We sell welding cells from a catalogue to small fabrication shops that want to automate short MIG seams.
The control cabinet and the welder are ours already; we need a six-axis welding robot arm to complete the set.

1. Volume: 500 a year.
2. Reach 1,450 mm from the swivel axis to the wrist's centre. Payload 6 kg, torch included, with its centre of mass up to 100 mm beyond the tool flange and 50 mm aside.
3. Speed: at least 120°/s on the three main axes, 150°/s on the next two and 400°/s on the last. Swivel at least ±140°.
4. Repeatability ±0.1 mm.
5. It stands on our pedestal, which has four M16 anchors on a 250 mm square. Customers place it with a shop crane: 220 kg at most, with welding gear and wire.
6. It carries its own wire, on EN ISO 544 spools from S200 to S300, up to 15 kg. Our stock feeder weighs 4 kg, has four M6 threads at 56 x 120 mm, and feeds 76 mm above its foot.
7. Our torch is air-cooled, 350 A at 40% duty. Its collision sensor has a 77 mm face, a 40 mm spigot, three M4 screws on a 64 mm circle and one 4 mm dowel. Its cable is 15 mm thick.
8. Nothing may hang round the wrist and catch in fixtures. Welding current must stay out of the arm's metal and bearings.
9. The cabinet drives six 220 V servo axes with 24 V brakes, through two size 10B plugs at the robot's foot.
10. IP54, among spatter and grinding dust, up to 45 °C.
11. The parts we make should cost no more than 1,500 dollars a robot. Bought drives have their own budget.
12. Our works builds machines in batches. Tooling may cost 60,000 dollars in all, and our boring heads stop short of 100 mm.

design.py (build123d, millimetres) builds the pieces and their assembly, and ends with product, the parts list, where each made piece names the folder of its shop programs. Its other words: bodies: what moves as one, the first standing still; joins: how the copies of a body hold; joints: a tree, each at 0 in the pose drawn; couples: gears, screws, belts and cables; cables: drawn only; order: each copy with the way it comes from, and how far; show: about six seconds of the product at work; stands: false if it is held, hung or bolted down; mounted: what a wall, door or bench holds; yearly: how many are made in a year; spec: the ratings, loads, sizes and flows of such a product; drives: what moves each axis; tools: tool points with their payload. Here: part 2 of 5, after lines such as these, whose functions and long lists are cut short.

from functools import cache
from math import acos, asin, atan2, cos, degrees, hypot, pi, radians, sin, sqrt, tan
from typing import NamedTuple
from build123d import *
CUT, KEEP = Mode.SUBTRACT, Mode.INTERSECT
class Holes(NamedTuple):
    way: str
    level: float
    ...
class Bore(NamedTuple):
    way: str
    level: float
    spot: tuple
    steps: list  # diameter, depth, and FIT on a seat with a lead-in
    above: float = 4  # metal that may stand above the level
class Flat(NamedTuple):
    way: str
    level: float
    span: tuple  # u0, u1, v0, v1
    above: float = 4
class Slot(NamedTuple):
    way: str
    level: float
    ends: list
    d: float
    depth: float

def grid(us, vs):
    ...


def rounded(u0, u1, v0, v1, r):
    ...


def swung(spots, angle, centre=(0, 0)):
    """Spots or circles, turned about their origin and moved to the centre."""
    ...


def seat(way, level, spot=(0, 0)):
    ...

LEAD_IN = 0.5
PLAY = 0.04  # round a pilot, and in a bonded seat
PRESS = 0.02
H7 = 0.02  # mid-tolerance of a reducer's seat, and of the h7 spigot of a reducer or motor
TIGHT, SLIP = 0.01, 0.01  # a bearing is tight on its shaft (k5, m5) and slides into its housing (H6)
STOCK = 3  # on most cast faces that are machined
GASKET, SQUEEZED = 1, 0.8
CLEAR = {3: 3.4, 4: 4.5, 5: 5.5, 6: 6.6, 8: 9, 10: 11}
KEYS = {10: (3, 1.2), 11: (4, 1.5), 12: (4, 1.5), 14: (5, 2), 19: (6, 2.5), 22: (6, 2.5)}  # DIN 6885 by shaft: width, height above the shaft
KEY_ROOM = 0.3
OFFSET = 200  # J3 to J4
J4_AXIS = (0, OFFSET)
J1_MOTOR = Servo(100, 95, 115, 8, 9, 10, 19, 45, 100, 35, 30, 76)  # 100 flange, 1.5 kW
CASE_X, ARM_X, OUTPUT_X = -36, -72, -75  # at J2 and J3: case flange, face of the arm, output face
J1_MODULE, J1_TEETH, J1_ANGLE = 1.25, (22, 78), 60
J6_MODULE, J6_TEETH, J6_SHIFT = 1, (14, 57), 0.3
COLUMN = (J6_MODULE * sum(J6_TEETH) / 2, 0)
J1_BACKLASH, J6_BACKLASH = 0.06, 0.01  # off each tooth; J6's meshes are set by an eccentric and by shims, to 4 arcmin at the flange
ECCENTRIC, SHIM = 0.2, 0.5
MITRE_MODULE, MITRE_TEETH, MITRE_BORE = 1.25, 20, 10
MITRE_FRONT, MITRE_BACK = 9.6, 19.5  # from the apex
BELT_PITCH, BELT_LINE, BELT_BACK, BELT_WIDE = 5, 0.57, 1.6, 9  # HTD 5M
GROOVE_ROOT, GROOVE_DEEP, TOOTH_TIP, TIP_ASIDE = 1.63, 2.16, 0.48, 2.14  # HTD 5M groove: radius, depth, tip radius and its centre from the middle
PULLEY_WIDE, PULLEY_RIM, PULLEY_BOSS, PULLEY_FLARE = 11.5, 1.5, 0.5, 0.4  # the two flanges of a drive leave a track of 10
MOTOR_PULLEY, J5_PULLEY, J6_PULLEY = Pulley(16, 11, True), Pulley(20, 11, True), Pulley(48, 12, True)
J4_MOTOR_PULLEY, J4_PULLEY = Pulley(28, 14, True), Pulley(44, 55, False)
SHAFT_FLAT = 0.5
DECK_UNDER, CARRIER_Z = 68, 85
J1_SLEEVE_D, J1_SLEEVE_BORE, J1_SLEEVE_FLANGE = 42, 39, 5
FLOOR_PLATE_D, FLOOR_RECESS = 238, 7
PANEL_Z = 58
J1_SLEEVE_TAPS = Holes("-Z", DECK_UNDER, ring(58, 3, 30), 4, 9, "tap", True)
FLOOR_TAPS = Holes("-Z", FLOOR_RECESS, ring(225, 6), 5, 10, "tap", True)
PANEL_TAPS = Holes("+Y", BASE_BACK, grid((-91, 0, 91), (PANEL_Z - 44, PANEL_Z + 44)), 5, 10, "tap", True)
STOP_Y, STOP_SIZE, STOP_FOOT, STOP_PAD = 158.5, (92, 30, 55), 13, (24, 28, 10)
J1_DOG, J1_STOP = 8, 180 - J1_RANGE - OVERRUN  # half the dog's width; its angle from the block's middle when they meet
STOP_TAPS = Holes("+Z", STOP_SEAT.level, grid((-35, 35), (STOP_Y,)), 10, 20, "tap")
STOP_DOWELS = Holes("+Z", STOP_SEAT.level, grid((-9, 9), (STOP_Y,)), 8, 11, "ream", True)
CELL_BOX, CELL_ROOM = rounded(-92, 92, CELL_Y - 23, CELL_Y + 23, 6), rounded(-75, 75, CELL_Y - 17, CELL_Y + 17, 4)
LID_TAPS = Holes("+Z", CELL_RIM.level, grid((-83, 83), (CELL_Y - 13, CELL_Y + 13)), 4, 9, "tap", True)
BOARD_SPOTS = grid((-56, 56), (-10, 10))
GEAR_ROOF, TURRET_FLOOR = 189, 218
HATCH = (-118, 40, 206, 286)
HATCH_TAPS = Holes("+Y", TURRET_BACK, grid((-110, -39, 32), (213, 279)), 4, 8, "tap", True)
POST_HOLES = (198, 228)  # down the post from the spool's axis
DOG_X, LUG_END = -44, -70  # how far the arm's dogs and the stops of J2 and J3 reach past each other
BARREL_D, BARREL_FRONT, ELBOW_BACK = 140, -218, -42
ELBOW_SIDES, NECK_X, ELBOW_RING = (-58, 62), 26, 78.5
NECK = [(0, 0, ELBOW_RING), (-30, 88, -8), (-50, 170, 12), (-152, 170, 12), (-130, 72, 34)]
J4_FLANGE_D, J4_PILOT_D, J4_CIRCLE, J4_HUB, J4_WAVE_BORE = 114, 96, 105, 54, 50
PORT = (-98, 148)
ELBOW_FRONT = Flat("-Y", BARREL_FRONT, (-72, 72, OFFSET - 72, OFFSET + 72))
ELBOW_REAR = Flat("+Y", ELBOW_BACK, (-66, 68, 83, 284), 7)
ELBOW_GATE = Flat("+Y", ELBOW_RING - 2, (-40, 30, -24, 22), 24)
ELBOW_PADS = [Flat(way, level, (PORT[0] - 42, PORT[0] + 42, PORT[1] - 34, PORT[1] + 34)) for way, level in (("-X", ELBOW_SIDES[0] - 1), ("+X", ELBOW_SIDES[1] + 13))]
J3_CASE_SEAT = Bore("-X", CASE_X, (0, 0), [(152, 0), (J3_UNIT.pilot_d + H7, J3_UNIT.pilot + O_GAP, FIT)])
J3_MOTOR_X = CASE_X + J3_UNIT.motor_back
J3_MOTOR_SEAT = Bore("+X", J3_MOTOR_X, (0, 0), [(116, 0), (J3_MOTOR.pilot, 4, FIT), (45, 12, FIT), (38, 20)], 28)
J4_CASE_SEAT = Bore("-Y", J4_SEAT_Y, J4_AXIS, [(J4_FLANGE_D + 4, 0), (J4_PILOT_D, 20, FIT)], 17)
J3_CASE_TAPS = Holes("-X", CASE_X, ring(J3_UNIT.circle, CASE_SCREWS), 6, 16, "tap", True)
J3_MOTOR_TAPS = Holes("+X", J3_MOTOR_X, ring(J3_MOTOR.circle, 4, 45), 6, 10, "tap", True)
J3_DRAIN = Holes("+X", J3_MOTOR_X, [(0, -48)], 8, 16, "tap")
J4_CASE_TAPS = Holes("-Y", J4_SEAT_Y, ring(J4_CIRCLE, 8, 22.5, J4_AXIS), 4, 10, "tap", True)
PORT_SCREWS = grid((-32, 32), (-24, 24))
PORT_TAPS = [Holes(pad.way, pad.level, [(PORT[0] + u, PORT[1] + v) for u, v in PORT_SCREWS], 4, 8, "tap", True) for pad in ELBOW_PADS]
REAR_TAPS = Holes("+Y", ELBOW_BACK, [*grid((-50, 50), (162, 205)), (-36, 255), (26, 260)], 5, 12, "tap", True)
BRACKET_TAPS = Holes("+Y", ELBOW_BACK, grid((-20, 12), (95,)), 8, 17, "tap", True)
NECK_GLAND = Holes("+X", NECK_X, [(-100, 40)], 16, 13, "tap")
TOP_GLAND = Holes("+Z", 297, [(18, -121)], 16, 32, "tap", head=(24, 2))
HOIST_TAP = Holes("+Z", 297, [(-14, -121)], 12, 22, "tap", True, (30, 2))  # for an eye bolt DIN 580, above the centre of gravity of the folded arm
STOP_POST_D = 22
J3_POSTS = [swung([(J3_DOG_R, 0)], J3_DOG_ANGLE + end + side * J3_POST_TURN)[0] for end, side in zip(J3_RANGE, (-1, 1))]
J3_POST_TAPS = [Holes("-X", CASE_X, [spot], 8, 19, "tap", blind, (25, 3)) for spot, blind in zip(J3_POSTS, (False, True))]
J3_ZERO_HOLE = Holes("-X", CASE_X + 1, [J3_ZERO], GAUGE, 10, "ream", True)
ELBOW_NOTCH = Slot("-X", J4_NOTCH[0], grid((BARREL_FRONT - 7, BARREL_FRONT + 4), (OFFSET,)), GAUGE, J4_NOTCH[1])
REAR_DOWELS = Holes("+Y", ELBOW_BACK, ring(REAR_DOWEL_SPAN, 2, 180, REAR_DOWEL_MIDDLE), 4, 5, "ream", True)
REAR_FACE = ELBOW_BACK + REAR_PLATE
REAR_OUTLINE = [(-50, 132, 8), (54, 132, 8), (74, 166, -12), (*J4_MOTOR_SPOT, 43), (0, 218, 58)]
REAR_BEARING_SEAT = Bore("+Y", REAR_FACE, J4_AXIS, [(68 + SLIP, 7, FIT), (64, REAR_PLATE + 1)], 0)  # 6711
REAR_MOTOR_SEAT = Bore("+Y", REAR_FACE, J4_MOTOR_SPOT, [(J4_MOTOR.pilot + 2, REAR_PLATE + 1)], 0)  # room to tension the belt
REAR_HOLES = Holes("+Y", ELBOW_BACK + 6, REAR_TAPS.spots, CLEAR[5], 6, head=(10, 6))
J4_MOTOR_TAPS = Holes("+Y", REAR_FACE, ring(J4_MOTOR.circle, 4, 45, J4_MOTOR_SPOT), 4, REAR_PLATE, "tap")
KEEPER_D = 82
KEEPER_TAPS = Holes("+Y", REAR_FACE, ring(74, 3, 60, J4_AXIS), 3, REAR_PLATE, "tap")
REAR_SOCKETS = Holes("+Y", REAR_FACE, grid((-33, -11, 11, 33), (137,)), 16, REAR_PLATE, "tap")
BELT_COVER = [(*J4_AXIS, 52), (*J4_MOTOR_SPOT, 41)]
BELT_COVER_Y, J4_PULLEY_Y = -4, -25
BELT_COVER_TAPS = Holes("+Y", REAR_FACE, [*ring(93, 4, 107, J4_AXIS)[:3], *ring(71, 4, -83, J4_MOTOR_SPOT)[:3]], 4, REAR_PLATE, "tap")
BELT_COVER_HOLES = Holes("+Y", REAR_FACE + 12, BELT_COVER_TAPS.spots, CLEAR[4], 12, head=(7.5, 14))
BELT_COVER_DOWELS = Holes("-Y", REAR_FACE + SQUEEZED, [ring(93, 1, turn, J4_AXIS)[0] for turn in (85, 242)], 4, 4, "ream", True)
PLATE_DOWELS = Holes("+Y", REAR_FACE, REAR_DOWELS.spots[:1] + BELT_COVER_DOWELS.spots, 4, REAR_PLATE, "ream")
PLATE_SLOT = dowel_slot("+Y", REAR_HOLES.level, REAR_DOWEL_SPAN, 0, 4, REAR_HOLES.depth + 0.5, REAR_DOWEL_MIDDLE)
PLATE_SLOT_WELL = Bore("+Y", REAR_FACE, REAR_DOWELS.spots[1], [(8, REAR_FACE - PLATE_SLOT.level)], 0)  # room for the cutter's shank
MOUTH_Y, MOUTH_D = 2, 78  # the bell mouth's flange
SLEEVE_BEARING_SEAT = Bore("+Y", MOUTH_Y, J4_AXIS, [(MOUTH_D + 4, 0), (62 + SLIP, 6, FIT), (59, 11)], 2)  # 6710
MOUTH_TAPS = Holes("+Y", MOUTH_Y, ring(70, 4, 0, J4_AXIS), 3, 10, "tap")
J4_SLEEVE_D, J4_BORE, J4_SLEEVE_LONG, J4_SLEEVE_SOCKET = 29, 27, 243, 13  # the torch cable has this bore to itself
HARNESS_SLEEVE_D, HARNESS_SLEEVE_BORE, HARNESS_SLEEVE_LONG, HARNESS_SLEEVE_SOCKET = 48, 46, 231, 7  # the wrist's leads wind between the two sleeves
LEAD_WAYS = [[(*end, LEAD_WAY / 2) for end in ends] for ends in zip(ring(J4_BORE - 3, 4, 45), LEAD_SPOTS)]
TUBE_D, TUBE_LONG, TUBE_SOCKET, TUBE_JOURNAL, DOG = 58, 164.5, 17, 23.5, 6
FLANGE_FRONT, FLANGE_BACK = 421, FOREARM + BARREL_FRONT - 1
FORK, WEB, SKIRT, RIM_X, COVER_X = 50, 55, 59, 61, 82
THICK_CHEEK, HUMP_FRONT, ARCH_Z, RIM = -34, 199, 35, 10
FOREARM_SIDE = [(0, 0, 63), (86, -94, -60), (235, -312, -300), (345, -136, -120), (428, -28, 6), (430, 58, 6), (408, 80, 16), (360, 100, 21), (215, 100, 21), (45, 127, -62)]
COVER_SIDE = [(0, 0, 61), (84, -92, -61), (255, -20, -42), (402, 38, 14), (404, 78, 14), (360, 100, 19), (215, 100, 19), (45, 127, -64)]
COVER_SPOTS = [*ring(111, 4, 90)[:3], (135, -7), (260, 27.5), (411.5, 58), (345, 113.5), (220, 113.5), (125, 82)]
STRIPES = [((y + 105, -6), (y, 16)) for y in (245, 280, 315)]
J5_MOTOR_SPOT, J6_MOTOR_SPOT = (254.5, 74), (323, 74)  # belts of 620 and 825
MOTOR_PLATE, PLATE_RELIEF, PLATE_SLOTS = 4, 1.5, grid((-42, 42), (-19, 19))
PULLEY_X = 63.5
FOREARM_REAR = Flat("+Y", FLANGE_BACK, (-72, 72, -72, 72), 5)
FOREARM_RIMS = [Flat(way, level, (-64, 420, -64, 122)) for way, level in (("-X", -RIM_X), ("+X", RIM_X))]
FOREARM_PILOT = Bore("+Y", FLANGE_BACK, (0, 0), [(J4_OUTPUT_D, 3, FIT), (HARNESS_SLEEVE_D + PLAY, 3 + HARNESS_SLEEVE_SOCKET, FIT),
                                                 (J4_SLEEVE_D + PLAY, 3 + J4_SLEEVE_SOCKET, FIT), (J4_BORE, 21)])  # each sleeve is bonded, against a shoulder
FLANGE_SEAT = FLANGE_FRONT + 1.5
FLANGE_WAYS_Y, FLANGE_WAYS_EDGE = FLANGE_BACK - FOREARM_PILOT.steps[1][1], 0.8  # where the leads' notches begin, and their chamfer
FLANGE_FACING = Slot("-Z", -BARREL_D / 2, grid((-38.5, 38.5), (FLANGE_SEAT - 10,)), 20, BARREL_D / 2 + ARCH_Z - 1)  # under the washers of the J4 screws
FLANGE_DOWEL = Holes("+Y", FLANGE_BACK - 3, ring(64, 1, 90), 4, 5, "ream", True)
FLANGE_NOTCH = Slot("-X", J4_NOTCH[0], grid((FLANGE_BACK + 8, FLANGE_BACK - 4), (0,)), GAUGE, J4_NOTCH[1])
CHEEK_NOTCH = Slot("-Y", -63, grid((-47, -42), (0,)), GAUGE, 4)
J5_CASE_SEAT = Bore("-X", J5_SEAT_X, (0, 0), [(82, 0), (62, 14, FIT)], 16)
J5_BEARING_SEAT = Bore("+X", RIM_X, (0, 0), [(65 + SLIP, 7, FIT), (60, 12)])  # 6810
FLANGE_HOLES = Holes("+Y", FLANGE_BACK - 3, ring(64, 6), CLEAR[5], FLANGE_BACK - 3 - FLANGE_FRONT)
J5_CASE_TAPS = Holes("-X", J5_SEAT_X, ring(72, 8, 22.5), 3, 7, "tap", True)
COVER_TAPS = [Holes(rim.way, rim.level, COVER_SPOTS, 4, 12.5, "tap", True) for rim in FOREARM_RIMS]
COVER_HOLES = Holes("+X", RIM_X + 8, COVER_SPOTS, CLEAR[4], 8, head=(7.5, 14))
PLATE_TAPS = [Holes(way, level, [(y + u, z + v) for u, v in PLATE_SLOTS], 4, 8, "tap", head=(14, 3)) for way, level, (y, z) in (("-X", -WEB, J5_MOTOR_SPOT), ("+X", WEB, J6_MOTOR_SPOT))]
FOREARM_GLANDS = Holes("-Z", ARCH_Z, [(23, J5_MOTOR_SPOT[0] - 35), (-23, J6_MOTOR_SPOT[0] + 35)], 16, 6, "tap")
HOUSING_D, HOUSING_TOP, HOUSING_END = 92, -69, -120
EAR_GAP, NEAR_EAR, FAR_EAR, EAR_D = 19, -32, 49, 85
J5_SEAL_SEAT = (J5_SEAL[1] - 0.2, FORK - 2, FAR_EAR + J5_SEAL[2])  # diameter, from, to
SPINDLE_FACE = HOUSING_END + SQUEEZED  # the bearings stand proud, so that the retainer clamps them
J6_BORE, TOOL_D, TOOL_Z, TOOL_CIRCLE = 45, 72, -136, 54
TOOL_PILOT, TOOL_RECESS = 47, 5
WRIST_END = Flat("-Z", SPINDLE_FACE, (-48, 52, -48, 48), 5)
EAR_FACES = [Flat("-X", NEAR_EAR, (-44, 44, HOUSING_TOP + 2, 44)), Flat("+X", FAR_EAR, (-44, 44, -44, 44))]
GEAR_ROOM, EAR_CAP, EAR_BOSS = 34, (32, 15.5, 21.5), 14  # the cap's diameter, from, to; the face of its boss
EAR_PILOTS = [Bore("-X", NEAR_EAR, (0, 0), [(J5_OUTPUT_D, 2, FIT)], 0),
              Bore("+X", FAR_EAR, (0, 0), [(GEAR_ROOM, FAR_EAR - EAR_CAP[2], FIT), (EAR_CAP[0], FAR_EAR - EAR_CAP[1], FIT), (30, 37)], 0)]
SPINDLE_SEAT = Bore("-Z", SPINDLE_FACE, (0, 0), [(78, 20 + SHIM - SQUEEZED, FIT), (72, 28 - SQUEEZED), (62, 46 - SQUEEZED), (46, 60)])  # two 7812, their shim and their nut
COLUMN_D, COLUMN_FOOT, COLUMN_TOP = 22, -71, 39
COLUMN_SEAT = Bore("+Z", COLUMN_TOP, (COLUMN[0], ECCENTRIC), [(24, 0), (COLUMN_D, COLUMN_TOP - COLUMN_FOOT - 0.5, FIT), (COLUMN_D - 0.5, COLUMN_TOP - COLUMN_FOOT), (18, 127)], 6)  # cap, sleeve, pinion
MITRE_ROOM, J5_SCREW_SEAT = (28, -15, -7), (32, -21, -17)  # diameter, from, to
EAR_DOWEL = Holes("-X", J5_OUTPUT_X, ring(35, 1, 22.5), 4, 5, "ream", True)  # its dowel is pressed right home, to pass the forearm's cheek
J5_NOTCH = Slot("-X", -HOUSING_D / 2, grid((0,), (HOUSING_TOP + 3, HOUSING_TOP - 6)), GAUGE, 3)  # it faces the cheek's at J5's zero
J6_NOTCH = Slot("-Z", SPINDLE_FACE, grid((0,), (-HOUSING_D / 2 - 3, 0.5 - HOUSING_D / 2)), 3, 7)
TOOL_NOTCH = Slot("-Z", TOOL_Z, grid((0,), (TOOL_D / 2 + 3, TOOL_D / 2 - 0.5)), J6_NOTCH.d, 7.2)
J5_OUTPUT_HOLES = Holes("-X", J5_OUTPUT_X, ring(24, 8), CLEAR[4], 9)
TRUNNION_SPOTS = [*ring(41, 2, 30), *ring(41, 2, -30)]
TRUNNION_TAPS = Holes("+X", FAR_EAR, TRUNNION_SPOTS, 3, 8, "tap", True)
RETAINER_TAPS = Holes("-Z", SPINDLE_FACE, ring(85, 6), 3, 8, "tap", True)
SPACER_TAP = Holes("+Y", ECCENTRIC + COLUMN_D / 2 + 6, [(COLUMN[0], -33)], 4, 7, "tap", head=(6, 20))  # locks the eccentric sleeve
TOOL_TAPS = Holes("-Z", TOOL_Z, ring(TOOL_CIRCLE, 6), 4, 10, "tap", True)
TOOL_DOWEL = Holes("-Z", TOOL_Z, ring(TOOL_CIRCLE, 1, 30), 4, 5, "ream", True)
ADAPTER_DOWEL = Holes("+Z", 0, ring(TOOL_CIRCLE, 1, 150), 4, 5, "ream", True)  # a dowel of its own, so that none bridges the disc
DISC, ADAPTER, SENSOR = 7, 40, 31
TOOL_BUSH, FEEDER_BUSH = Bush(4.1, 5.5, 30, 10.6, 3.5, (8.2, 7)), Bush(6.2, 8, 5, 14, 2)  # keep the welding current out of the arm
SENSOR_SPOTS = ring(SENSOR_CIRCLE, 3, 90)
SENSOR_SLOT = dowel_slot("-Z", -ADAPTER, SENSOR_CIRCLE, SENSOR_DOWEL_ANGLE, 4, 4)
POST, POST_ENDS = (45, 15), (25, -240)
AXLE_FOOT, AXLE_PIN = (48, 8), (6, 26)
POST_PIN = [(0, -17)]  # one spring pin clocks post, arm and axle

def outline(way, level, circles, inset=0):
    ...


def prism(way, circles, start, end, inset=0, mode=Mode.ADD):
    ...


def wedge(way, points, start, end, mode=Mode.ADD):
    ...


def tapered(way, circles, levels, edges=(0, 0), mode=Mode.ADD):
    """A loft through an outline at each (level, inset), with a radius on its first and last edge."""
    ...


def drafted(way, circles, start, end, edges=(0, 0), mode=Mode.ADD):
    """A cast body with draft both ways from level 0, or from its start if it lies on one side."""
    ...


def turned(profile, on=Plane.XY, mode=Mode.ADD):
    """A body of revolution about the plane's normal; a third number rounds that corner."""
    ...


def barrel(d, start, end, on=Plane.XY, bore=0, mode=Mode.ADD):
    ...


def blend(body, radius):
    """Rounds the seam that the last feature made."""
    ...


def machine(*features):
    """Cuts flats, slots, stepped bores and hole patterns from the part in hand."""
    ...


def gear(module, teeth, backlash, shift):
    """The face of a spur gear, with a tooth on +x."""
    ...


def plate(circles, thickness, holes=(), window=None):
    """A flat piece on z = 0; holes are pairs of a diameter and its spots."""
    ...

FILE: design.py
@cache
def elbow_skin():
    along, back = seat("+Y", 0, J4_AXIS), ELBOW_BACK + 5
    with BuildPart() as body:
        turned([(0, -190), (BARREL_D - 4, -190), (BARREL_D + 18, -100, 200), (BARREL_D + 16, back + 2), (0, back + 2)], along)
        drafted("X", rounded(-152, back + 12, 110, OFFSET, 12), ELBOW_SIDES[0] - 6, ELBOW_SIDES[1] + 6)
        drafted("X", rounded(-200, back, 90, 300, 5), *ELBOW_SIDES, mode=KEEP)
    with BuildPart() as skin:
        drafted("X", NECK, CASE_X + 1, NECK_X, (3, 8))
        add(body.part)
        turned([(0, BARREL_FRONT - STOCK), (BARREL_D, BARREL_FRONT - STOCK), (BARREL_D, -186, 6), (110, -172), (0, -172)], along)
        blend(skin, 6)
        turned([(0, -2), (149, -2), (147, STOCK), (0, STOCK)], seat("-X", CASE_X))
        for pad, side, out in zip(ELBOW_PADS, ELBOW_SIDES, (-1, 1)):
            tapered("X", rounded(*pad.span, 8), [(side - 2 * out, 1), (pad.level + STOCK * out, 2)])
        drafted("X", [(-150, 262, 4), (-92, 262, 4), (-108, 290, 8), (-134, 290, 8)], -34, 34, (3, 3))  # accessory pad
        blend(skin, 6)
        drafted("X", [(62, 22, 8), (*J3_POSTS[1], 15), (30, 58, 8)], CASE_X + 1, 6, (0, 3))  # carries the rear stop post
        for spot in J3_POSTS:
            turned([(0, -2), (24, -2), (23, 2), (0, 2)], seat("-X", CASE_X, spot))
        turned([(0, J3_MOTOR_X + STOCK), (108, J3_MOTOR_X + STOCK), (111, NECK_X + 1), (0, NECK_X + 1)], seat("+X", 0), CUT)
        turned([(0, -17), (112, -17), (114, STOCK + 1), (0, STOCK + 1)], seat("-X", CASE_X), CUT)
    return skin.part


@cache
def elbow_rooms():
    along = seat("+Y", 0, J4_AXIS)
    with BuildPart() as rooms:
        turned([(0, -184), (104, -184, 4), (126, -160), (142, -100, 100), (140, -60, 5), (0, -60)], along)
        prism("X", rounded(-143, -61, 120, OFFSET, 6), -60, 60)
        prism("X", rounded(-200, 0, 90, 300, 5), ELBOW_SIDES[0] + 11, ELBOW_SIDES[1] - 11, mode=KEEP)
        tapered("X", [(-132, 68, 22), (-92, 28, 8), (-76, 70, 8), (-76, 150, 8), (-146, 150, 8)], [(-26, 0), (18, 0)], (5, 5))
        turned([(0, 0), (28, 0), (22, J3_POST_TAPS[0].depth), (0, J3_POST_TAPS[0].depth)], seat("+X", CASE_X, J3_POSTS[0]), CUT)
        barrel(84, BARREL_FRONT - 10, -150, along)
        prism("Y", [(-34, 138, 8), (34, 138, 8), (0, 205, 41)], -80, ELBOW_BACK + 12)
        tapered("X", rounded(PORT[0] - 27, PORT[0] + 27, PORT[1] - 20, PORT[1] + 20, 12), [(-80, 2), (0, 0), (96, 2)])
    return rooms.part


def make_elbow():
    with BuildPart() as elbow:
        add(elbow_skin())
        add(elbow_rooms(), mode=CUT)
        machine(ELBOW_FRONT, ELBOW_REAR, ELBOW_GATE, *ELBOW_PADS, J3_CASE_SEAT, J3_MOTOR_SEAT, J4_CASE_SEAT)
        machine(J3_CASE_TAPS, J3_MOTOR_TAPS, J3_DRAIN, J4_CASE_TAPS, *PORT_TAPS, REAR_TAPS, BRACKET_TAPS, NECK_GLAND, TOP_GLAND)
        machine(HOIST_TAP, *J3_POST_TAPS, J3_ZERO_HOLE, ELBOW_NOTCH, REAR_DOWELS)
    return elbow.part

@cache
def forearm_skin():
    with BuildPart() as flange:
        turned([(0, FLANGE_FRONT - 6), (110, FLANGE_FRONT - 6), (BARREL_D, FLANGE_FRONT + 6, 5), (BARREL_D, FLANGE_BACK + 8), (0, FLANGE_BACK + 8)], seat("+Y", 0))
        drafted("X", rounded(400, FLANGE_BACK + 4, -90, 90, 5), -80, 80, mode=KEEP)
    with BuildPart() as skin:
        drafted("X", FOREARM_SIDE, -SKIRT, SKIRT)
        add(flange.part)
        for out, taps, (y, z) in zip((-1, 1), PLATE_TAPS, (J5_MOTOR_SPOT, J6_MOTOR_SPOT)):
            tapered("X", COVER_SIDE, [((SKIRT - 1) * out, 0), ((RIM_X + STOCK) * out, 0.2)])
            tapered("X", COVER_SIDE, [(WEB * out, RIM + 0.3), ((RIM_X + STOCK + 1) * out, RIM - 0.1)], mode=CUT)  # belt room
            turned([(0, WEB - 1), (119, WEB - 1), (118, RIM_X + STOCK), (0, RIM_X + STOCK)], seat(taps.way, 0))
            tapered("X", rounded(y - 53, y + 53, z - 33, z + 33, 17), [((WEB - PLATE_RELIEF) * out, 0.2), ((WEB + 1) * out, 0)], mode=CUT)
            for spot in taps.spots:  # the motor plate lies on four spot-faced bosses
                turned([(0, -2), (12, -2), (11.5, PLATE_RELIEF), (0, PLATE_RELIEF)], seat(taps.way, taps.level, spot))
            for start, end in STRIPES:
                tapered("X", [(*start, 3.5), (*end, 3.5)], [((SKIRT - 2) * out, 1.5), ((SKIRT + 0.5) * out, 0)], mode=CUT)
    return skin.part


@cache
def forearm_fork():
    """The gap between the cheeks and the arch under the hump, where the torch cable runs."""
    with BuildPart() as fork:
        drafted("X", [(-80, -80, 10), (FLANGE_FRONT - 8, -80, 10), (FLANGE_FRONT - 1, ARCH_Z - 1, 3), (HUMP_FRONT + 12, ARCH_Z + 12, -10), (HUMP_FRONT - 8, 135, 10), (-80, 85, 10)], -FORK, FORK)
        prism("X", [(HUMP_FRONT + 10, ARCH_Z + 10, 10), (FLANGE_FRONT - 2, ARCH_Z - 2, -2), (FLANGE_FRONT + 2, -70, 2), (440, -70, 2), (440, 122, 2), (HUMP_FRONT + 2, 122, 2)], -60, 60, mode=CUT)
        turned([(0, -FORK - 1), (122, -FORK - 1), (120, THICK_CHEEK, 3), (0, THICK_CHEEK)], seat("+X", 0), CUT)
        turned([(0, -80), (51, -80), (55, 0), (51, 80), (0, 80)], seat("+X", 0))
    return fork.part


@cache
def forearm_rooms():  # the wrist motors' room and their windows
    with BuildPart() as rooms:
        tapered("X", [(HUMP_FRONT + 12, 47, 6), (402, 47, 6), (402, 80, 8), (358, 101, 10), (HUMP_FRONT + 12, 104, 6)], [(-47, 0), (47, 0)], (3, 3))
        for out, (y, z) in ((-1, J5_MOTOR_SPOT), (1, J6_MOTOR_SPOT)):
            tapered("X", rounded(y - 34, y + 34, z - 32, z + 32, 4), [(40 * out, 0), (78 * out, 0.8)])
            tapered("X", rounded(y + 34 * out - 10, y + 34 * out + 10, z - 12, z + 12, 3), [(40 * out, 0), (76 * out, 0.8)])
    return rooms.part


def make_forearm():
    with BuildPart() as forearm:
        add(forearm_skin())
        add([forearm_fork(), forearm_rooms()], mode=CUT)
        machine(FOREARM_REAR, *FOREARM_RIMS, FOREARM_PILOT, J5_CASE_SEAT, J5_BEARING_SEAT)
        barrel(*J5_SEAL_SEAT, seat("+X", 0), mode=CUT)
        machine(FLANGE_HOLES, J5_CASE_TAPS, *COVER_TAPS, *PLATE_TAPS, FOREARM_GLANDS)
        machine(FLANGE_FACING, FLANGE_DOWEL, FLANGE_NOTCH, CHEEK_NOTCH)
        edge = FLANGE_WAYS_EDGE
        for notch in LEAD_WAYS:
            tapered("Y", notch, [(FLANGE_SEAT, -edge), (FLANGE_SEAT + edge, 0), (FLANGE_WAYS_Y - edge, 0), (FLANGE_WAYS_Y, -edge)], mode=CUT)
    return forearm.part


COVER_FACE = Flat("-X", RIM_X + SQUEEZED, FOREARM_RIMS[0].span)
SCREW_BOSS, SLIM_BOSS = 14, {COVER_SPOTS[3]: 11.5}  # round the covers' counterbores; slimmer beside the J6 belt


def screw_bosses(holes, start, end):
    """Leaves a drafted boss round each hole in the core in hand."""
    for spot in holes.spots:
        d = SLIM_BOSS.get(spot, SCREW_BOSS)
        turned([(0, start), (d, start), (d + 0.8, end), (0, end)], seat(holes.way, 0, spot), CUT)


@cache
def cover_skin():
    with BuildPart() as skin:
        tapered("X", COVER_SIDE, [(COVER_FACE.level - 2, 0), (COVER_X - 7, 0.4), (COVER_X, 7)], (0, 4))
    return skin.part


@cache
def cover_room():
    with BuildPart() as room:
        tapered("X", COVER_SIDE, [(COVER_FACE.level - 16, RIM + 0.6), (COVER_FACE.level - 2, RIM), (COVER_X - 4, RIM + 0.6)], (0, 2))
        screw_bosses(COVER_HOLES, COVER_FACE.level - 2, COVER_X)
    return room.part


@cache
def make_left_cover():
    with BuildPart() as cover:
        add(cover_skin())
        add(cover_room(), mode=CUT)
        machine(COVER_FACE, COVER_HOLES)
    return cover.part


def make_right_cover():
    with BuildPart() as cover:
        add(make_left_cover())
        mirror(about=Plane.YZ, mode=Mode.REPLACE)
    return cover.part


BELT_COVER_FACE = Flat("-Y", REAR_FACE + SQUEEZED, (-54, 140, 146, 266))
KEEPER_ROOM = Bore("-Y", BELT_COVER_FACE.level, J4_AXIS, [(KEEPER_D + 3, 4)], 0)


@cache
def belt_cover_skin():
    with BuildPart() as skin:
        tapered("Y", BELT_COVER, [(BELT_COVER_FACE.level - 2, 0), (BELT_COVER_Y, 0.6)], (0, 6))
        turned([(0, BELT_COVER_Y - 1), (MOUTH_D + 2, BELT_COVER_Y - 1), (MOUTH_D, MOUTH_Y + 2), (0, MOUTH_Y + 2)], seat("+Y", 0, J4_AXIS))
    return skin.part


@cache
def belt_cover_room():
    with BuildPart() as room:
        tapered("Y", BELT_COVER, [(BELT_COVER_FACE.level - 16, RIM + 0.6), (BELT_COVER_FACE.level - 2, RIM), (BELT_COVER_Y - 4, RIM + 0.8)], (0, 3))
        screw_bosses(BELT_COVER_HOLES, BELT_COVER_FACE.level - 2, BELT_COVER_Y)
    return room.part


def make_belt_cover():
    with BuildPart() as cover:
        add(belt_cover_skin())
        add(belt_cover_room(), mode=CUT)
        machine(BELT_COVER_FACE, KEEPER_ROOM, SLEEVE_BEARING_SEAT, BELT_COVER_HOLES, BELT_COVER_DOWELS, MOUTH_TAPS)
    return cover.part


@cache
def wrist_skin():
    with BuildPart() as ears:
        drafted("X", [(0, 0, 41), (-17, -80, 8), (17, -80, 8)], EAR_GAP - 2, 39, (5, 5))
        drafted("X", [(0, 0, 38), (-20, -80, 7), (20, -80, 7)], 2 - EAR_GAP, NEAR_EAR - 5, (4, 0))
        drafted("Y", rounded(NEAR_EAR - 3, 38.5, -100, 60, 3), -50, 50, mode=KEEP)
    with BuildPart() as skin:
        turned([(0, HOUSING_END - 6), (HOUSING_D, HOUSING_END - 6), (HOUSING_D, HOUSING_TOP - 1, 3), (0, HOUSING_TOP + 4)])
        add(ears.part)
        turned([(0, 30), (70, 30), (EAR_D, 38), (EAR_D, FAR_EAR + 6), (0, FAR_EAR + 6)], seat("+X", 0))
        turned([(0, HOUSING_END - 6), (26, HOUSING_END - 6), (26, 0), (0, 0)], seat("+Z", 0, COLUMN))
        tapered("Y", rounded(-EAR_GAP, EAR_GAP, HOUSING_TOP + 1, 60, 4), [(-50, -1.1), (0, 0), (50, -1.1)], mode=CUT)
        turned([(0, EAR_BOSS - 0.6), (39, EAR_BOSS, 2), (46, EAR_GAP + 2), (0, EAR_GAP + 2)], seat("+X", 0))  # carries the cross shaft's inner end
        drafted("Y", rounded(-60, FAR_EAR + 3.5, SPINDLE_FACE - 3.5, 60, 3), -50, 50, mode=KEEP)
    return skin.part


@cache
def wrist_rooms():
    with BuildPart() as rooms:
        turned([(0, -150), (70, -150), (70, -103), (56, -98), (56, -78), (36, -78), (36, -45), (0, -45)])
    return rooms.part


def make_wrist():
    with BuildPart() as wrist:
        add(wrist_skin())
        add(wrist_rooms(), mode=CUT)
        machine(WRIST_END, *EAR_FACES, *EAR_PILOTS, SPINDLE_SEAT, COLUMN_SEAT)
        barrel(*MITRE_ROOM, seat("+Z", 0, COLUMN_SEAT.spot), mode=CUT)
        barrel(*J5_SCREW_SEAT, seat("+X", 0), mode=CUT)
        machine(J5_OUTPUT_HOLES, EAR_DOWEL, TRUNNION_TAPS, RETAINER_TAPS, SPACER_TAP, J5_NOTCH, J6_NOTCH)
    return wrist.part


# ---------------------------------------------------------------- turned and milled pieces

J1_PINION_Z, J1_PINION_LONG, J1_PINION_D = 159, 161, 35
J1_PINION_TEETH, J1_PINION_SOCKET = 15, 40  # the motor's shaft bottoms in the socket
J1_PINION_HARD = 40  # teeth and seal track
J1_PINION_COLLAR = 48  # its bearing is pressed against this
J1_PINION_OUT = [(28, 0), (30, 1), (30, J1_PINION_TEETH), (24, J1_PINION_TEETH), (24, 29), (J1_PINION_D - 2, 29), (J1_PINION_D + TIGHT, 31), (J1_PINION_D + TIGHT, J1_PINION_COLLAR), (38.5, J1_PINION_COLLAR), (38.5, 52),
                 (J1_PINION_D - 1, 55), (J1_PINION_D - 1, J1_PINION_LONG - 1), (J1_PINION_D - 3, J1_PINION_LONG)]
J1_PINION_IN = [(J1_MOTOR.shaft + 1, J1_PINION_LONG), (J1_MOTOR.shaft, J1_PINION_LONG - 0.5), (J1_MOTOR.shaft, J1_PINION_LONG - J1_PINION_SOCKET)]
J1_PINION_SLOT = [(0, J1_PINION_LONG + 5), (0, J1_PINION_LONG - J1_PINION_SOCKET + 3)]  # for the motor's key
J1_PINION_TAP = Holes("+Y", J1_PINION_D / 2, [(0, J1_PINION_LONG - 18)], 6, 9, "tap")


def make_j1_pinion():
    with BuildPart() as pinion:
        turned([(0, 0), *J1_PINION_OUT, *J1_PINION_IN, (0, J1_PINION_LONG - J1_PINION_SOCKET)])
        cut_teeth(J1_MODULE, J1_TEETH[0], J1_BACKLASH, 0, J1_PINION_TEETH)
        prism("X", [(*spot, KEYS[J1_MOTOR.shaft][0] / 2) for spot in J1_PINION_SLOT], 7, 20, mode=CUT)
        machine(J1_PINION_TAP)
    return pinion.part


def cut_teeth(module, teeth, backlash, start, end, shift=0):
    with BuildSketch(Plane.XY.offset(start - 1)) as gaps:
        Circle(module * (teeth / 2 + 3))
        add(gear(module, teeth, backlash, shift), mode=CUT)
    extrude(gaps.sketch, end - start + 2, mode=CUT)


J1_SLEEVE_LONG = TURRET_FLOOR - DECK_UNDER - 4
J1_SLEEVE_OUT = [(68, -J1_SLEEVE_FLANGE), (68, 0), (J1_SLEEVE_D - PLAY, 0), (J1_SLEEVE_D - PLAY, J1_SLEEVE_LONG - 2), (J1_SLEEVE_D - 1, J1_SLEEVE_LONG)]
J1_SLEEVE_IN = [(J1_SLEEVE_BORE + 1.2, J1_SLEEVE_LONG), (J1_SLEEVE_BORE + 0.5, J1_SLEEVE_LONG - 0.5), (J1_SLEEVE_BORE, J1_SLEEVE_LONG - 3),
                (J1_SLEEVE_BORE, 0), (J1_SLEEVE_BORE + 2, -3), (J1_SLEEVE_BORE + 7, -J1_SLEEVE_FLANGE)]
J1_SLEEVE_HOLES = Holes("-Z", -J1_SLEEVE_FLANGE, J1_SLEEVE_TAPS.spots, CLEAR[4], J1_SLEEVE_FLANGE)


def revolved(profile, *holes):
    with BuildPart() as piece:
        turned(profile)
        machine(*holes)
    return piece.part


def make_j1_sleeve():
    return revolved(J1_SLEEVE_OUT + J1_SLEEVE_IN, J1_SLEEVE_HOLES)


def sleeve_bore(bore, long):
    return [(bore + 0.6, long), (bore, long - 1), (bore, 1), (bore + 0.6, 0)]


J4_SLEEVE_OUT = [(J4_SLEEVE_D - 0.4, 0), (J4_SLEEVE_D, 0.5), (J4_SLEEVE_D, J4_SLEEVE_LONG - 0.5), (J4_SLEEVE_D - 0.4, J4_SLEEVE_LONG)]
J4_SLEEVE_IN = sleeve_bore(J4_BORE, J4_SLEEVE_LONG)


def make_j4_sleeve():  # keeps the torch cable off the wrist's leads
    return revolved(J4_SLEEVE_OUT + J4_SLEEVE_IN)


HARNESS_JOURNAL = 50 - SLIP
HARNESS_SLEEVE_OUT = [(HARNESS_SLEEVE_D - 0.4, 0), (HARNESS_SLEEVE_D, 0.5), (HARNESS_SLEEVE_D, HARNESS_SLEEVE_LONG - 12), (HARNESS_JOURNAL, HARNESS_SLEEVE_LONG - 10),
                      (HARNESS_JOURNAL, HARNESS_SLEEVE_LONG - 0.5), (HARNESS_JOURNAL - 1, HARNESS_SLEEVE_LONG)]
HARNESS_SLEEVE_IN = sleeve_bore(HARNESS_SLEEVE_BORE, HARNESS_SLEEVE_LONG)


def make_harness_sleeve():  # keeps the wrist's leads off the fast drive tube
    return revolved(HARNESS_SLEEVE_OUT + HARNESS_SLEEVE_IN)


MOUTH_LONG, MOUTH_FLANGE, MOUTH_BOSS, MOUTH_SOCKET, MOUTH_RADIUS, MOUTH_WAYS_EDGE = 15, 3, 58, 7, 7, 3
MOUTH_BUSH, MOUTH_RELIEF = J4_SLEEVE_D + 0.4, 0.8  # the J4 sleeve turns in it; the bearing's inner ring runs clear
MOUTH_OUT = [(MOUTH_D, 0), (MOUTH_D, MOUTH_FLANGE), (MOUTH_BOSS, MOUTH_FLANGE), (MOUTH_BOSS, MOUTH_LONG - 1), (MOUTH_BOSS - 2, MOUTH_LONG)]
MOUTH_IN = [(J4_BORE, MOUTH_SOCKET), (MOUTH_BUSH, MOUTH_SOCKET), (MOUTH_BUSH, MOUTH_RELIEF + LEAD_IN), (MOUTH_BUSH + 2 * LEAD_IN, MOUTH_RELIEF), (59, MOUTH_RELIEF), (59, 0)]
MOUTH_HOLES = Holes("+Z", MOUTH_FLANGE, [(x, OFFSET - z) for x, z in MOUTH_TAPS.spots], CLEAR[3], MOUTH_FLANGE)


def make_bell_mouth():  # stands still, keeps the cables apart and off the turning sleeves' edges, and holds the bearing in
    with BuildPart() as mouth:
        turned([*MOUTH_OUT, (0, MOUTH_LONG), (0, MOUTH_RELIEF), *MOUTH_IN[-2:]])
        for notch in LEAD_WAYS:
            prism("Z", notch, 0, MOUTH_LONG, mode=CUT)
        notched = [face for face in mouth.faces() if len(face.inner_wires()) == len(LEAD_WAYS)]
        fillet([edge for face in notched for edge in face.inner_wires().edges()], MOUTH_WAYS_EDGE)
        turned([(0, MOUTH_LONG + 1), (MOUTH_D, MOUTH_LONG + 1), (MOUTH_D, MOUTH_LONG), (J4_BORE, MOUTH_LONG, MOUTH_RADIUS), *MOUTH_IN, (0, 0)], mode=CUT)
        machine(MOUTH_HOLES)
    return mouth.part


TUBE_SEAT = J4_PULLEY.bore - 0.06  # H7/f7 in the pulley
TUBE_OUT = [(TUBE_D - 1, 0), (TUBE_D, 0.5), (TUBE_D, TUBE_LONG - TUBE_JOURNAL), (J4_PULLEY.bore + TIGHT, TUBE_LONG - TUBE_JOURNAL), (J4_PULLEY.bore + TIGHT, TUBE_LONG - 15),
            (TUBE_SEAT, TUBE_LONG - 14), (TUBE_SEAT, TUBE_LONG - 0.5), (J4_PULLEY.bore - 1, TUBE_LONG)]
TUBE_IN = [(J4_WAVE_BORE + 1, TUBE_LONG), (J4_WAVE_BORE, TUBE_LONG - 0.5), (J4_WAVE_BORE, TUBE_SOCKET), (J4_HUB, TUBE_SOCKET), (J4_HUB, 0.5), (J4_HUB + 1, 0)]
TUBE_SLOT = [(0, -5), (0, 7.5)]  # for the wave generator's key
TUBE_FLAT = Flat("-Y", SHAFT_FLAT - J4_PULLEY.bore / 2, (-8, 8, TUBE_LONG - PULLEY_WIDE, TUBE_LONG + 1), 1)


def make_drive_tube():
    with BuildPart() as tube:
        turned(TUBE_OUT + TUBE_IN)
        prism("Y", [(*spot, DOG / 2) for spot in TUBE_SLOT], -TUBE_D / 2, 1 - J4_HUB / 2, mode=CUT)
        machine(TUBE_FLAT)
    return tube.part


def pulley_radius(pulley):
    return pulley.teeth * BELT_PITCH / (2 * pi) - BELT_LINE


def pulley_profile(pulley):
    d, bore = round(2 * pulley_radius(pulley), 2), pulley.bore
    outside = [(bore + 2.5, -PULLEY_BOSS), (bore + 2.5, 0), (d + 4, 0), (d + 4, PULLEY_RIM - PULLEY_FLARE), (d + 1, PULLEY_RIM), (d, PULLEY_RIM), (d, PULLEY_WIDE)]
    return outside, [(bore + 1, PULLEY_WIDE), (bore, PULLEY_WIDE - 0.5), (bore, 0.3 - PULLEY_BOSS), (bore + 0.6, -PULLEY_BOSS)]


def pulley_tap(pulley):
    top = min(pulley_radius(pulley), pulley.bore / 2 + 12)
    head = (5, pulley_radius(pulley) - top) if top < pulley_radius(pulley) else ()
    return Holes("+Y", top, [(0, (PULLEY_WIDE + PULLEY_RIM) / 2)], 4, top - pulley.bore / 2 + 0.6, "tap", head=head)


def pulley_teeth(pulley):
    """The HTD 5M outline, with a groove on +x."""
    rim = pulley_radius(pulley)
    tip = sqrt((rim - TOOTH_TIP) ** 2 - TIP_ASIDE ** 2)
    groove = [(tip, -TIP_ASIDE, TOOTH_TIP), (rim - GROOVE_DEEP + GROOVE_ROOT, 0, -GROOVE_ROOT), (tip, TIP_ASIDE, TOOTH_TIP)]
    return [circle for k in range(pulley.teeth) for circle in swung(groove, 360 * k / pulley.teeth)]


def make_pulley(pulley):
    outside, inside = pulley_profile(pulley)
    with BuildPart() as wheel:
        turned([(0, -PULLEY_BOSS), *outside[:5], (0, PULLEY_RIM)])
        prism("Z", pulley_teeth(pulley), PULLEY_RIM, PULLEY_WIDE)
        turned([(0, PULLEY_WIDE), *inside, (0, -PULLEY_BOSS)], mode=CUT)
        if pulley.keyed:
            keyway(pulley.bore, -1, PULLEY_WIDE + 1)
        machine(pulley_tap(pulley))
    return wheel.part


def keyway(shaft, start, end):
    half, top = KEYS[shaft][0] / 2, shaft / 2 + KEYS[shaft][1] + KEY_ROOM
    wedge("Z", [(0, -half), (top, -half), (top, half), (0, half)], start, end, CUT)


def key(shaft, start, end):
    r = (KEYS[shaft][0] - PLAY) / 2
    prism("X", [(0, start + r, r), (0, end - r, r)], 0, shaft / 2 + KEYS[shaft][1])


def make_motor_pulley():
    return make_pulley(MOTOR_PULLEY)


def make_j4_motor_pulley():
    return make_pulley(J4_MOTOR_PULLEY)


def make_j4_pulley():
    return make_pulley(J4_PULLEY)


def make_j5_pulley():
    return make_pulley(J5_PULLEY)


def make_j6_pulley():
    return make_pulley(J6_PULLEY)


SPINDLE_D, RING_GEAR, NUT_Z, NUT_THREAD = 60 + TIGHT, (-82, -75.7), HOUSING_END + 20, (60, 1)
SPINDLE_OUT = [(TOOL_D - 1, TOOL_Z), (TOOL_D, TOOL_Z + 0.5), (TOOL_D, TOOL_Z + 7), (65, TOOL_Z + 7), (65, HOUSING_END - 1), (64, HOUSING_END), (SPINDLE_D, HOUSING_END),
               (SPINDLE_D, NUT_Z - 1), (58.4, NUT_Z - 1), (58.4, NUT_Z + 1.15), (NUT_THREAD[0], NUT_Z + 1.15), (NUT_THREAD[0], -93.3), (59, -92.8),  # thread relief, M60x1
               (53, -92.8), (53, RING_GEAR[0]), (58.4, RING_GEAR[0]), (58.4, RING_GEAR[1]), (48, RING_GEAR[1]), (48, -74.3)]
SPINDLE_IN = [(J6_BORE + 1, -74.3), (J6_BORE, -74.8), (J6_BORE, TOOL_Z + TOOL_RECESS), (TOOL_PILOT, TOOL_Z + TOOL_RECESS), (TOOL_PILOT, TOOL_Z + 0.5), (TOOL_PILOT + 1, TOOL_Z)]


def make_spindle():
    with BuildPart() as spindle:
        turned(SPINDLE_OUT + SPINDLE_IN)
        cut_teeth(J6_MODULE, J6_TEETH[1], J6_BACKLASH, *RING_GEAR, -J6_SHIFT)
        machine(TOOL_TAPS, TOOL_DOWEL, TOOL_NOTCH)
    return spindle.part


NUT_HIGH = 7
NUT_OUT = [(65, 0), (69, 2), (69, NUT_HIGH - 0.5), (68, NUT_HIGH)]
NUT_NOTCHES = [Slot("+Z", NUT_HIGH, swung([(38, 0), (34.5, 0)], turn), 4, NUT_HIGH - 2.5) for turn in range(0, 360, 90)]  # for a hook spanner


def make_spindle_nut():  # clamps the inner rings, and so preloads the pair
    return revolved([*NUT_OUT, (NUT_THREAD[0], NUT_HIGH), (NUT_THREAD[0], 0)], *NUT_NOTCHES)


J6_SLEEVE_LONG, J6_SLEEVE_BORE = 65, 40  # keeps the torch cable off the steel
J6_SLEEVE_OUT = [(TOOL_PILOT - 0.3, -1.9), (TOOL_PILOT - 0.3, 0), (J6_BORE - 0.2, 0), (J6_BORE - 0.2, J6_SLEEVE_LONG - 0.4), (J6_BORE - 1, J6_SLEEVE_LONG)]
J6_SLEEVE_IN = [(J6_SLEEVE_BORE + 2.4, J6_SLEEVE_LONG), (J6_SLEEVE_BORE, J6_SLEEVE_LONG - 3), (J6_SLEEVE_BORE, -1.9)]


def make_j6_sleeve():
    return revolved(J6_SLEEVE_OUT + J6_SLEEVE_IN)


RETAINER_OUT = [(77, -8), (79, -7), (79, -4), (HOUSING_D - 2, -4), (HOUSING_D - 1, -3.5), (HOUSING_D - 1, 0)]
RETAINER_IN = [(71, 0), (71, -3), (75, -3), (75, -7.5), (76, -8)]
RETAINER_HOLES = Holes("+Z", 0, RETAINER_TAPS.spots, CLEAR[3], 4)


def make_retainer():
    return revolved(RETAINER_OUT + RETAINER_IN, RETAINER_HOLES)


def keyseat(shaft, middle, long):
    wide, high = KEYS[shaft]
    return Slot("+X", shaft / 2 + 0.2, [(0, middle + side * (long - wide) / 2) for side in (-1, 1)], wide, wide - high + 0.2)


def make_key(shaft, long):  # DIN 6885 A, placed from the shaft's axis
    bed = keyseat(shaft, 0, long)
    with BuildPart() as feather:
        prism("X", [(*spot, (bed.d - PRESS) / 2) for spot in bed.ends], bed.level - bed.depth, bed.level - bed.depth + bed.d)
    return feather.part


MITRE_SHAFT, MITRE_KEY, MITRE_KEY_BACK, PULLEY_KEY = MITRE_BORE + TIGHT, 8, 15, 10
COLUMN_TEETH, COLUMN_END = (-86.5, -75), -MITRE_FRONT - 0.4
COLUMN_BEARINGS = (COLUMN_FOOT, COLUMN_FOOT + 5, -MITRE_BACK - SHIM - 5)  # three 6800
J6_PINION_OUT = [(15.6, COLUMN_TEETH[0]), (16.6, COLUMN_TEETH[0] + 0.5), (16.6, COLUMN_TEETH[1]), (12, COLUMN_TEETH[1]), (12, COLUMN_FOOT), (MITRE_SHAFT, COLUMN_FOOT), (MITRE_SHAFT, COLUMN_END - 0.5), (9, COLUMN_END)]
J6_PINION_KEYSEAT = keyseat(MITRE_BORE, -MITRE_KEY_BACK, MITRE_KEY)
J6_PINION_TAP = Holes("+Z", COLUMN_END, [(0, 0)], 4, 8, "tap", True)


def make_j6_pinion():
    with BuildPart() as pinion:
        turned([(0, COLUMN_TEETH[0]), *J6_PINION_OUT, (0, COLUMN_END)])
        cut_teeth(J6_MODULE, J6_TEETH[0], J6_BACKLASH, *COLUMN_TEETH, J6_SHIFT)
        machine(J6_PINION_KEYSEAT, J6_PINION_TAP)
    return pinion.part


# The cross shaft has a bearing on each side of its mitre gear, whose thrust holds it against the 6900. Its z is the wrist's x.
CROSS_BEARINGS = (EAR_CAP[2] - 5, COLUMN[0] + MITRE_BACK)  # 688 and 6900
CROSS_COLLAR, CROSS_END = (CROSS_BEARINGS[1] + 6, PULLEY_X - PULLEY_BOSS), PULLEY_X + PULLEY_WIDE + 1

CROSS_OUT = [(7, CROSS_BEARINGS[0]), (8 - SLIP, CROSS_BEARINGS[0] + 0.5), (8 - SLIP, EAR_CAP[2]), (9.8, EAR_CAP[2]), (9.8, 44), (MITRE_SHAFT, 45), (MITRE_SHAFT, CROSS_COLLAR[0]), (13.5, CROSS_COLLAR[0]),
             (13.5, CROSS_COLLAR[1]), (J6_PULLEY.bore - PRESS, CROSS_COLLAR[1]), (J6_PULLEY.bore - PRESS, CROSS_END - 0.5), (J6_PULLEY.bore - 1, CROSS_END)]
PULLEY_KEY_X = PULLEY_X + PULLEY_WIDE / 2
CROSS_KEYSEATS = [keyseat(MITRE_BORE, COLUMN[0] + MITRE_KEY_BACK, MITRE_KEY), keyseat(J6_PULLEY.bore, PULLEY_KEY_X, PULLEY_KEY)]


def make_cross_shaft():
    return revolved([(0, CROSS_BEARINGS[0]), *CROSS_OUT, (0, CROSS_END)], *CROSS_KEYSEATS)


SPACER_LONG = COLUMN_BEARINGS[2] - COLUMN_BEARINGS[1] - 5
SPACER_OUT = [(12.4, 0), (12.8, 0.2), (12.8, SPACER_LONG - 0.2), (12.4, SPACER_LONG)]
SPACER_IN = [(10.4, SPACER_LONG), (10.4, 0)]


def make_spacer():  # between the inner rings
    return revolved(SPACER_OUT + SPACER_IN)


COLUMN_SLEEVE_D, COLUMN_SLEEVE_TOP, COLUMN_BORE = COLUMN_D - 0.02, 2 - MITRE_BACK, 19 + SLIP
COLUMN_SLEEVE_OUT = [(20.6, COLUMN_FOOT), (22.5, COLUMN_FOOT + 3), (22.5, COLUMN_SLEEVE_TOP)]  # as turned, before the eccentric is ground
COLUMN_SLEEVE_IN = [(19.6, COLUMN_SLEEVE_TOP), (COLUMN_BORE, COLUMN_SLEEVE_TOP - 0.3), (COLUMN_BORE, COLUMN_BEARINGS[2]), (17, COLUMN_BEARINGS[2]),
                    (17, COLUMN_BEARINGS[1] + 5), (COLUMN_BORE, COLUMN_BEARINGS[1] + 5), (COLUMN_BORE, COLUMN_FOOT + 0.3), (19.6, COLUMN_FOOT)]
COLUMN_SLEEVE_SLOT = Slot("+Z", COLUMN_SLEEVE_TOP, grid((-14, 14), (0,)), 3, 2)  # for the key that turns it


def make_column_sleeve():  # turned in its bore, it moves the pinion into mesh
    with BuildPart() as sleeve:
        turned(COLUMN_SLEEVE_OUT + COLUMN_SLEEVE_IN)
        barrel(COLUMN_SLEEVE_D, COLUMN_FOOT, COLUMN_SLEEVE_TOP, seat("+Z", 0, (0, ECCENTRIC)), mode=KEEP)
        machine(COLUMN_SLEEVE_SLOT)
    return sleeve.part


WAVE_GAP = 0.9
EAR_CAP_OUT = [(29.8, EAR_BOSS), (29.8, EAR_CAP[1]), (EAR_CAP[0] - 0.6, EAR_CAP[1]), (EAR_CAP[0] + 0.05, EAR_CAP[1] + 0.6), (EAR_CAP[0] + 0.05, EAR_CAP[2])]
EAR_CAP_BORE = 16.02  # closes to a sliding fit when the cap is pressed in
EAR_CAP_IN = [(16.6, EAR_CAP[2]), (EAR_CAP_BORE, EAR_CAP[2] - 0.3), (EAR_CAP_BORE, CROSS_BEARINGS[0] - WAVE_GAP)]


def make_ear_cap():
    return revolved([(0, EAR_BOSS), *EAR_CAP_OUT, *EAR_CAP_IN, (0, EAR_CAP_IN[-1][1])])


TRUNNION_END, TRUNNION_LIP = CROSS_COLLAR[1] - FAR_EAR, CROSS_COLLAR[0] + SHIM - FAR_EAR
TRUNNION_OUT = [(GEAR_ROOM - 1, -2), (GEAR_ROOM - H7, -1.5), (GEAR_ROOM - H7, 0), (49, 0), (50 + TIGHT, 0.5), (50 + TIGHT, RIM_X - FAR_EAR), (54, RIM_X - FAR_EAR), (54, TRUNNION_END)]
TRUNNION_IN = [(18, TRUNNION_END), (18, TRUNNION_LIP), (22 + SLIP, TRUNNION_LIP), (22 + SLIP, 2), (23, 1.5), (29, 1.5), (29, -2)]
TRUNNION_HOLES = Holes("+Z", 10, TRUNNION_SPOTS, CLEAR[3], 10, head=(6.2, 5))


def make_trunnion():
    return revolved(TRUNNION_OUT + TRUNNION_IN, TRUNNION_HOLES)


DISC_OUT = [(39, -DISC - 2), (40 - PLAY, -DISC - 1.5), (40 - PLAY, -DISC), (66, -DISC), (TOOL_D, -1), (TOOL_D, 0), (TOOL_PILOT - 4 * PLAY, 0), (TOOL_PILOT - 4 * PLAY, 2.5), (TOOL_PILOT - 1, 3)]
DISC_IN = [(36, 3), (34, 2), (34, -DISC - 2)]
DISC_HOLES = [Holes("-Z", -DISC, TOOL_TAPS.spots, TOOL_BUSH.d + 0.3, DISC), Holes("-Z", -DISC, ADAPTER_DOWEL.spots, 4, 4, blind=True), Holes("+Z", 0, TOOL_DOWEL.spots, 4, 4, blind=True)]


def make_disc():
    return revolved(DISC_OUT + DISC_IN, *DISC_HOLES)


ADAPTER_OUT = [(74, -ADAPTER), (74, 7 - ADAPTER), (62, -23), (62, -17), (TOOL_D, -12), (TOOL_D, -1), (TOOL_D - 2, 0)]
ADAPTER_IN = [(41, 0), (40, -0.5), (40, 0.5 - ADAPTER), (41, -ADAPTER)]
ADAPTER_HOLES = [Holes("-Z", -28, TOOL_TAPS.spots, TOOL_BUSH.d + 0.3, 28, head=(11, ADAPTER - 27)), Holes("-Z", -ADAPTER, SENSOR_SPOTS, 4, 9.5, "tap", True)]  # the sensor shuts the screws' pockets


def make_adapter():
    return revolved(ADAPTER_OUT + ADAPTER_IN, *ADAPTER_HOLES, ADAPTER_DOWEL, SENSOR_SLOT)


def make_rear_plate():
    with BuildPart() as rear:
        prism("Y", REAR_OUTLINE, ELBOW_BACK, REAR_FACE)
        machine(REAR_BEARING_SEAT, REAR_MOTOR_SEAT, REAR_HOLES, J4_MOTOR_TAPS, KEEPER_TAPS, REAR_SOCKETS, BELT_COVER_TAPS, PLATE_DOWELS, PLATE_SLOT_WELL, PLATE_SLOT)
    return rear.part


STOP_HOLES = Holes("+Z", STOP_FOOT, [(x, 0) for x, _ in STOP_TAPS.spots], CLEAR[10], STOP_FOOT)
STOP_REAMED = Holes("-Z", 0, [(x, 0) for x, _ in STOP_DOWELS.spots], 8, 10, "ream", True)
STOP_FLANK = swung(grid((-J1_DOG - STOP_PAD[2],), (STOP_Y - 30, STOP_Y + 30)), -J1_STOP, (0, -STOP_Y))  # it lies flat to the dog


def make_stop_block():
    with BuildPart() as block:
        Box(*STOP_SIZE, align=(Align.CENTER, Align.CENTER, Align.MIN))
        for side in (-1, 1):
            wedge("Z", [(side * x, y) for x, y in (*STOP_FLANK, (60, 30), (60, -30))], STOP_FOOT, STOP_SIZE[2], CUT)
        machine(STOP_HOLES, STOP_REAMED)
    return block.part


STOP_POST_LONG, STOP_POST_GRIP = CASE_X - LUG_END, 24
STOP_POST_OUT = [(STOP_POST_D, 0), (STOP_POST_D, STOP_POST_LONG - 1), (STOP_POST_D - 2, STOP_POST_LONG)]
STOP_POST_IN = [(14, STOP_POST_LONG), (14, STOP_POST_GRIP), (CLEAR[8], STOP_POST_GRIP), (CLEAR[8], 0)]


def make_stop_post():
    return revolved(STOP_POST_OUT + STOP_POST_IN)


POST_DRILLED = [Holes("+Z", POST[1], spots, d, POST[1]) for spots, d in (([(0, -s) for s in POST_HOLES], CLEAR[8]), ([(0, 0)], CLEAR[10]), (POST_PIN, AXLE_PIN[0]))]


def make_post():
    with BuildPart() as post:
        with Locations((0, POST_ENDS[1])):
            Box(POST[0], POST_ENDS[0] - POST_ENDS[1], POST[1], align=(Align.CENTER, Align.MIN, Align.MIN))
        machine(*POST_DRILLED)
    return post.part


# ---------------------------------------------------------------- sheet pieces

SHEET, THICK_SHEET = 3, 5
PANEL = rounded(-99, 99, -51, 51, 6)
PANEL_SPOTS = [(x, z - PANEL_Z) for x, z in PANEL_TAPS.spots]
PLUG_X, PLUG_CUTOUT = 60, (35, 60)  # bulkhead housing of size 10B
PLUG_SCREWS = grid((-16, 16), (-41.5, 41.5))
PLUG_TAPS = Holes("+Z", THICK_SHEET, [(x + u, v) for x in (-PLUG_X, PLUG_X) for u, v in PLUG_SCREWS], 4, THICK_SHEET, "tap")
EARTH_TAP = Holes("+Z", THICK_SHEET, [(-29, 0)], 5, THICK_SHEET, "tap")
SOCKET_SPOTS, SOCKET_SCREWS, SOCKET_BODY = grid((0,), (17, -17)), grid((-21, 21), (0,)), (24, 16)  # current; gas with control
SOCKET_TAPS = Holes("+Z", THICK_SHEET, [spot for centre in SOCKET_SPOTS for spot in swung(SOCKET_SCREWS, 0, centre)], 5, THICK_SHEET, "tap")
BOARD, BOARD_CORNER, BOARD_CELL, BOARD_PLUG = (120, 30, 1.6), 2, (-21, 4), (38, -9)


def make_panel():
    with BuildSketch() as cutouts:
        with GridLocations(2 * PLUG_X, 0, 2, 1):
            RectangleRounded(*PLUG_CUTOUT, 2)
    return plate(PANEL, THICK_SHEET, [(CLEAR[5], PANEL_SPOTS), (SOCKET_BODY[0] + 0.5, SOCKET_SPOTS), *((h.d, h.spots) for h in (PLUG_TAPS, EARTH_TAP, SOCKET_TAPS))], cutouts.sketch)


def make_panel_gasket():
    return plate(PANEL, GASKET, [(CLEAR[5], PANEL_SPOTS)], outline("Z", 0, rounded(-83, 83, -36, 36, 6)))


def make_board():
    return plate(rounded(-BOARD[0] / 2, BOARD[0] / 2, -BOARD[1] / 2, BOARD[1] / 2, BOARD_CORNER), BOARD[2], [(3.2, BOARD_SPOTS), (2.65, swung([(-23.2, 6), (23.2, -6)], 0, BOARD_CELL))])


LID = [(u, v, r - 1) for u, v, r in CELL_BOX]


def make_battery_lid():
    return plate(LID, SHEET, [(CLEAR[4], LID_TAPS.spots)])


def make_lid_gasket():
    return plate(LID, GASKET, [(CLEAR[4], LID_TAPS.spots)], outline("Z", 0, CELL_ROOM))


def make_floor_plate():
    return plate([(0, 0, FLOOR_PLATE_D / 2)], SHEET, [(CLEAR[5], FLOOR_TAPS.spots)])


def make_floor_gasket():
    return plate([(0, 0, FLOOR_PLATE_D / 2)], GASKET, [(CLEAR[5], FLOOR_TAPS.spots), (211, [(0, 0)])])


HATCH_GLANDS = Holes("+Z", THICK_SHEET, grid((-44, -74), (246,)), 20, THICK_SHEET, "tap")  # current; gas with control


def make_hatch():
    return plate(rounded(*HATCH, 6), THICK_SHEET, [(CLEAR[4], HATCH_TAPS.spots), (HATCH_GLANDS.d, HATCH_GLANDS.spots)])


def make_hatch_gasket():
    return plate(rounded(*HATCH, 6), GASKET, [(CLEAR[4], HATCH_TAPS.spots)], outline("Z", 0, rounded(-103, 23, 221, 271, 6)))


def make_cover_gasket():
    return plate(COVER_SIDE, GASKET, [(CLEAR[4], COVER_SPOTS)], outline("Z", 0, COVER_SIDE, RIM + 0.5))


def make_belt_gasket():
    return plate(BELT_COVER, GASKET, [(CLEAR[4], BELT_COVER_TAPS.spots + BELT_COVER_DOWELS.spots)], outline("Z", 0, BELT_COVER, RIM + 0.5))


PORT_PLATE, PORT_THICK = rounded(-39, 39, -31, 31, 6), 4


def make_port_plate():
    return plate(PORT_PLATE, PORT_THICK, [(CLEAR[4], PORT_SCREWS)])


def make_port_gasket():
    return plate(PORT_PLATE, GASKET, [(CLEAR[4], PORT_SCREWS)], outline("Z", 0, rounded(-26, 26, -19, 19, 11)))
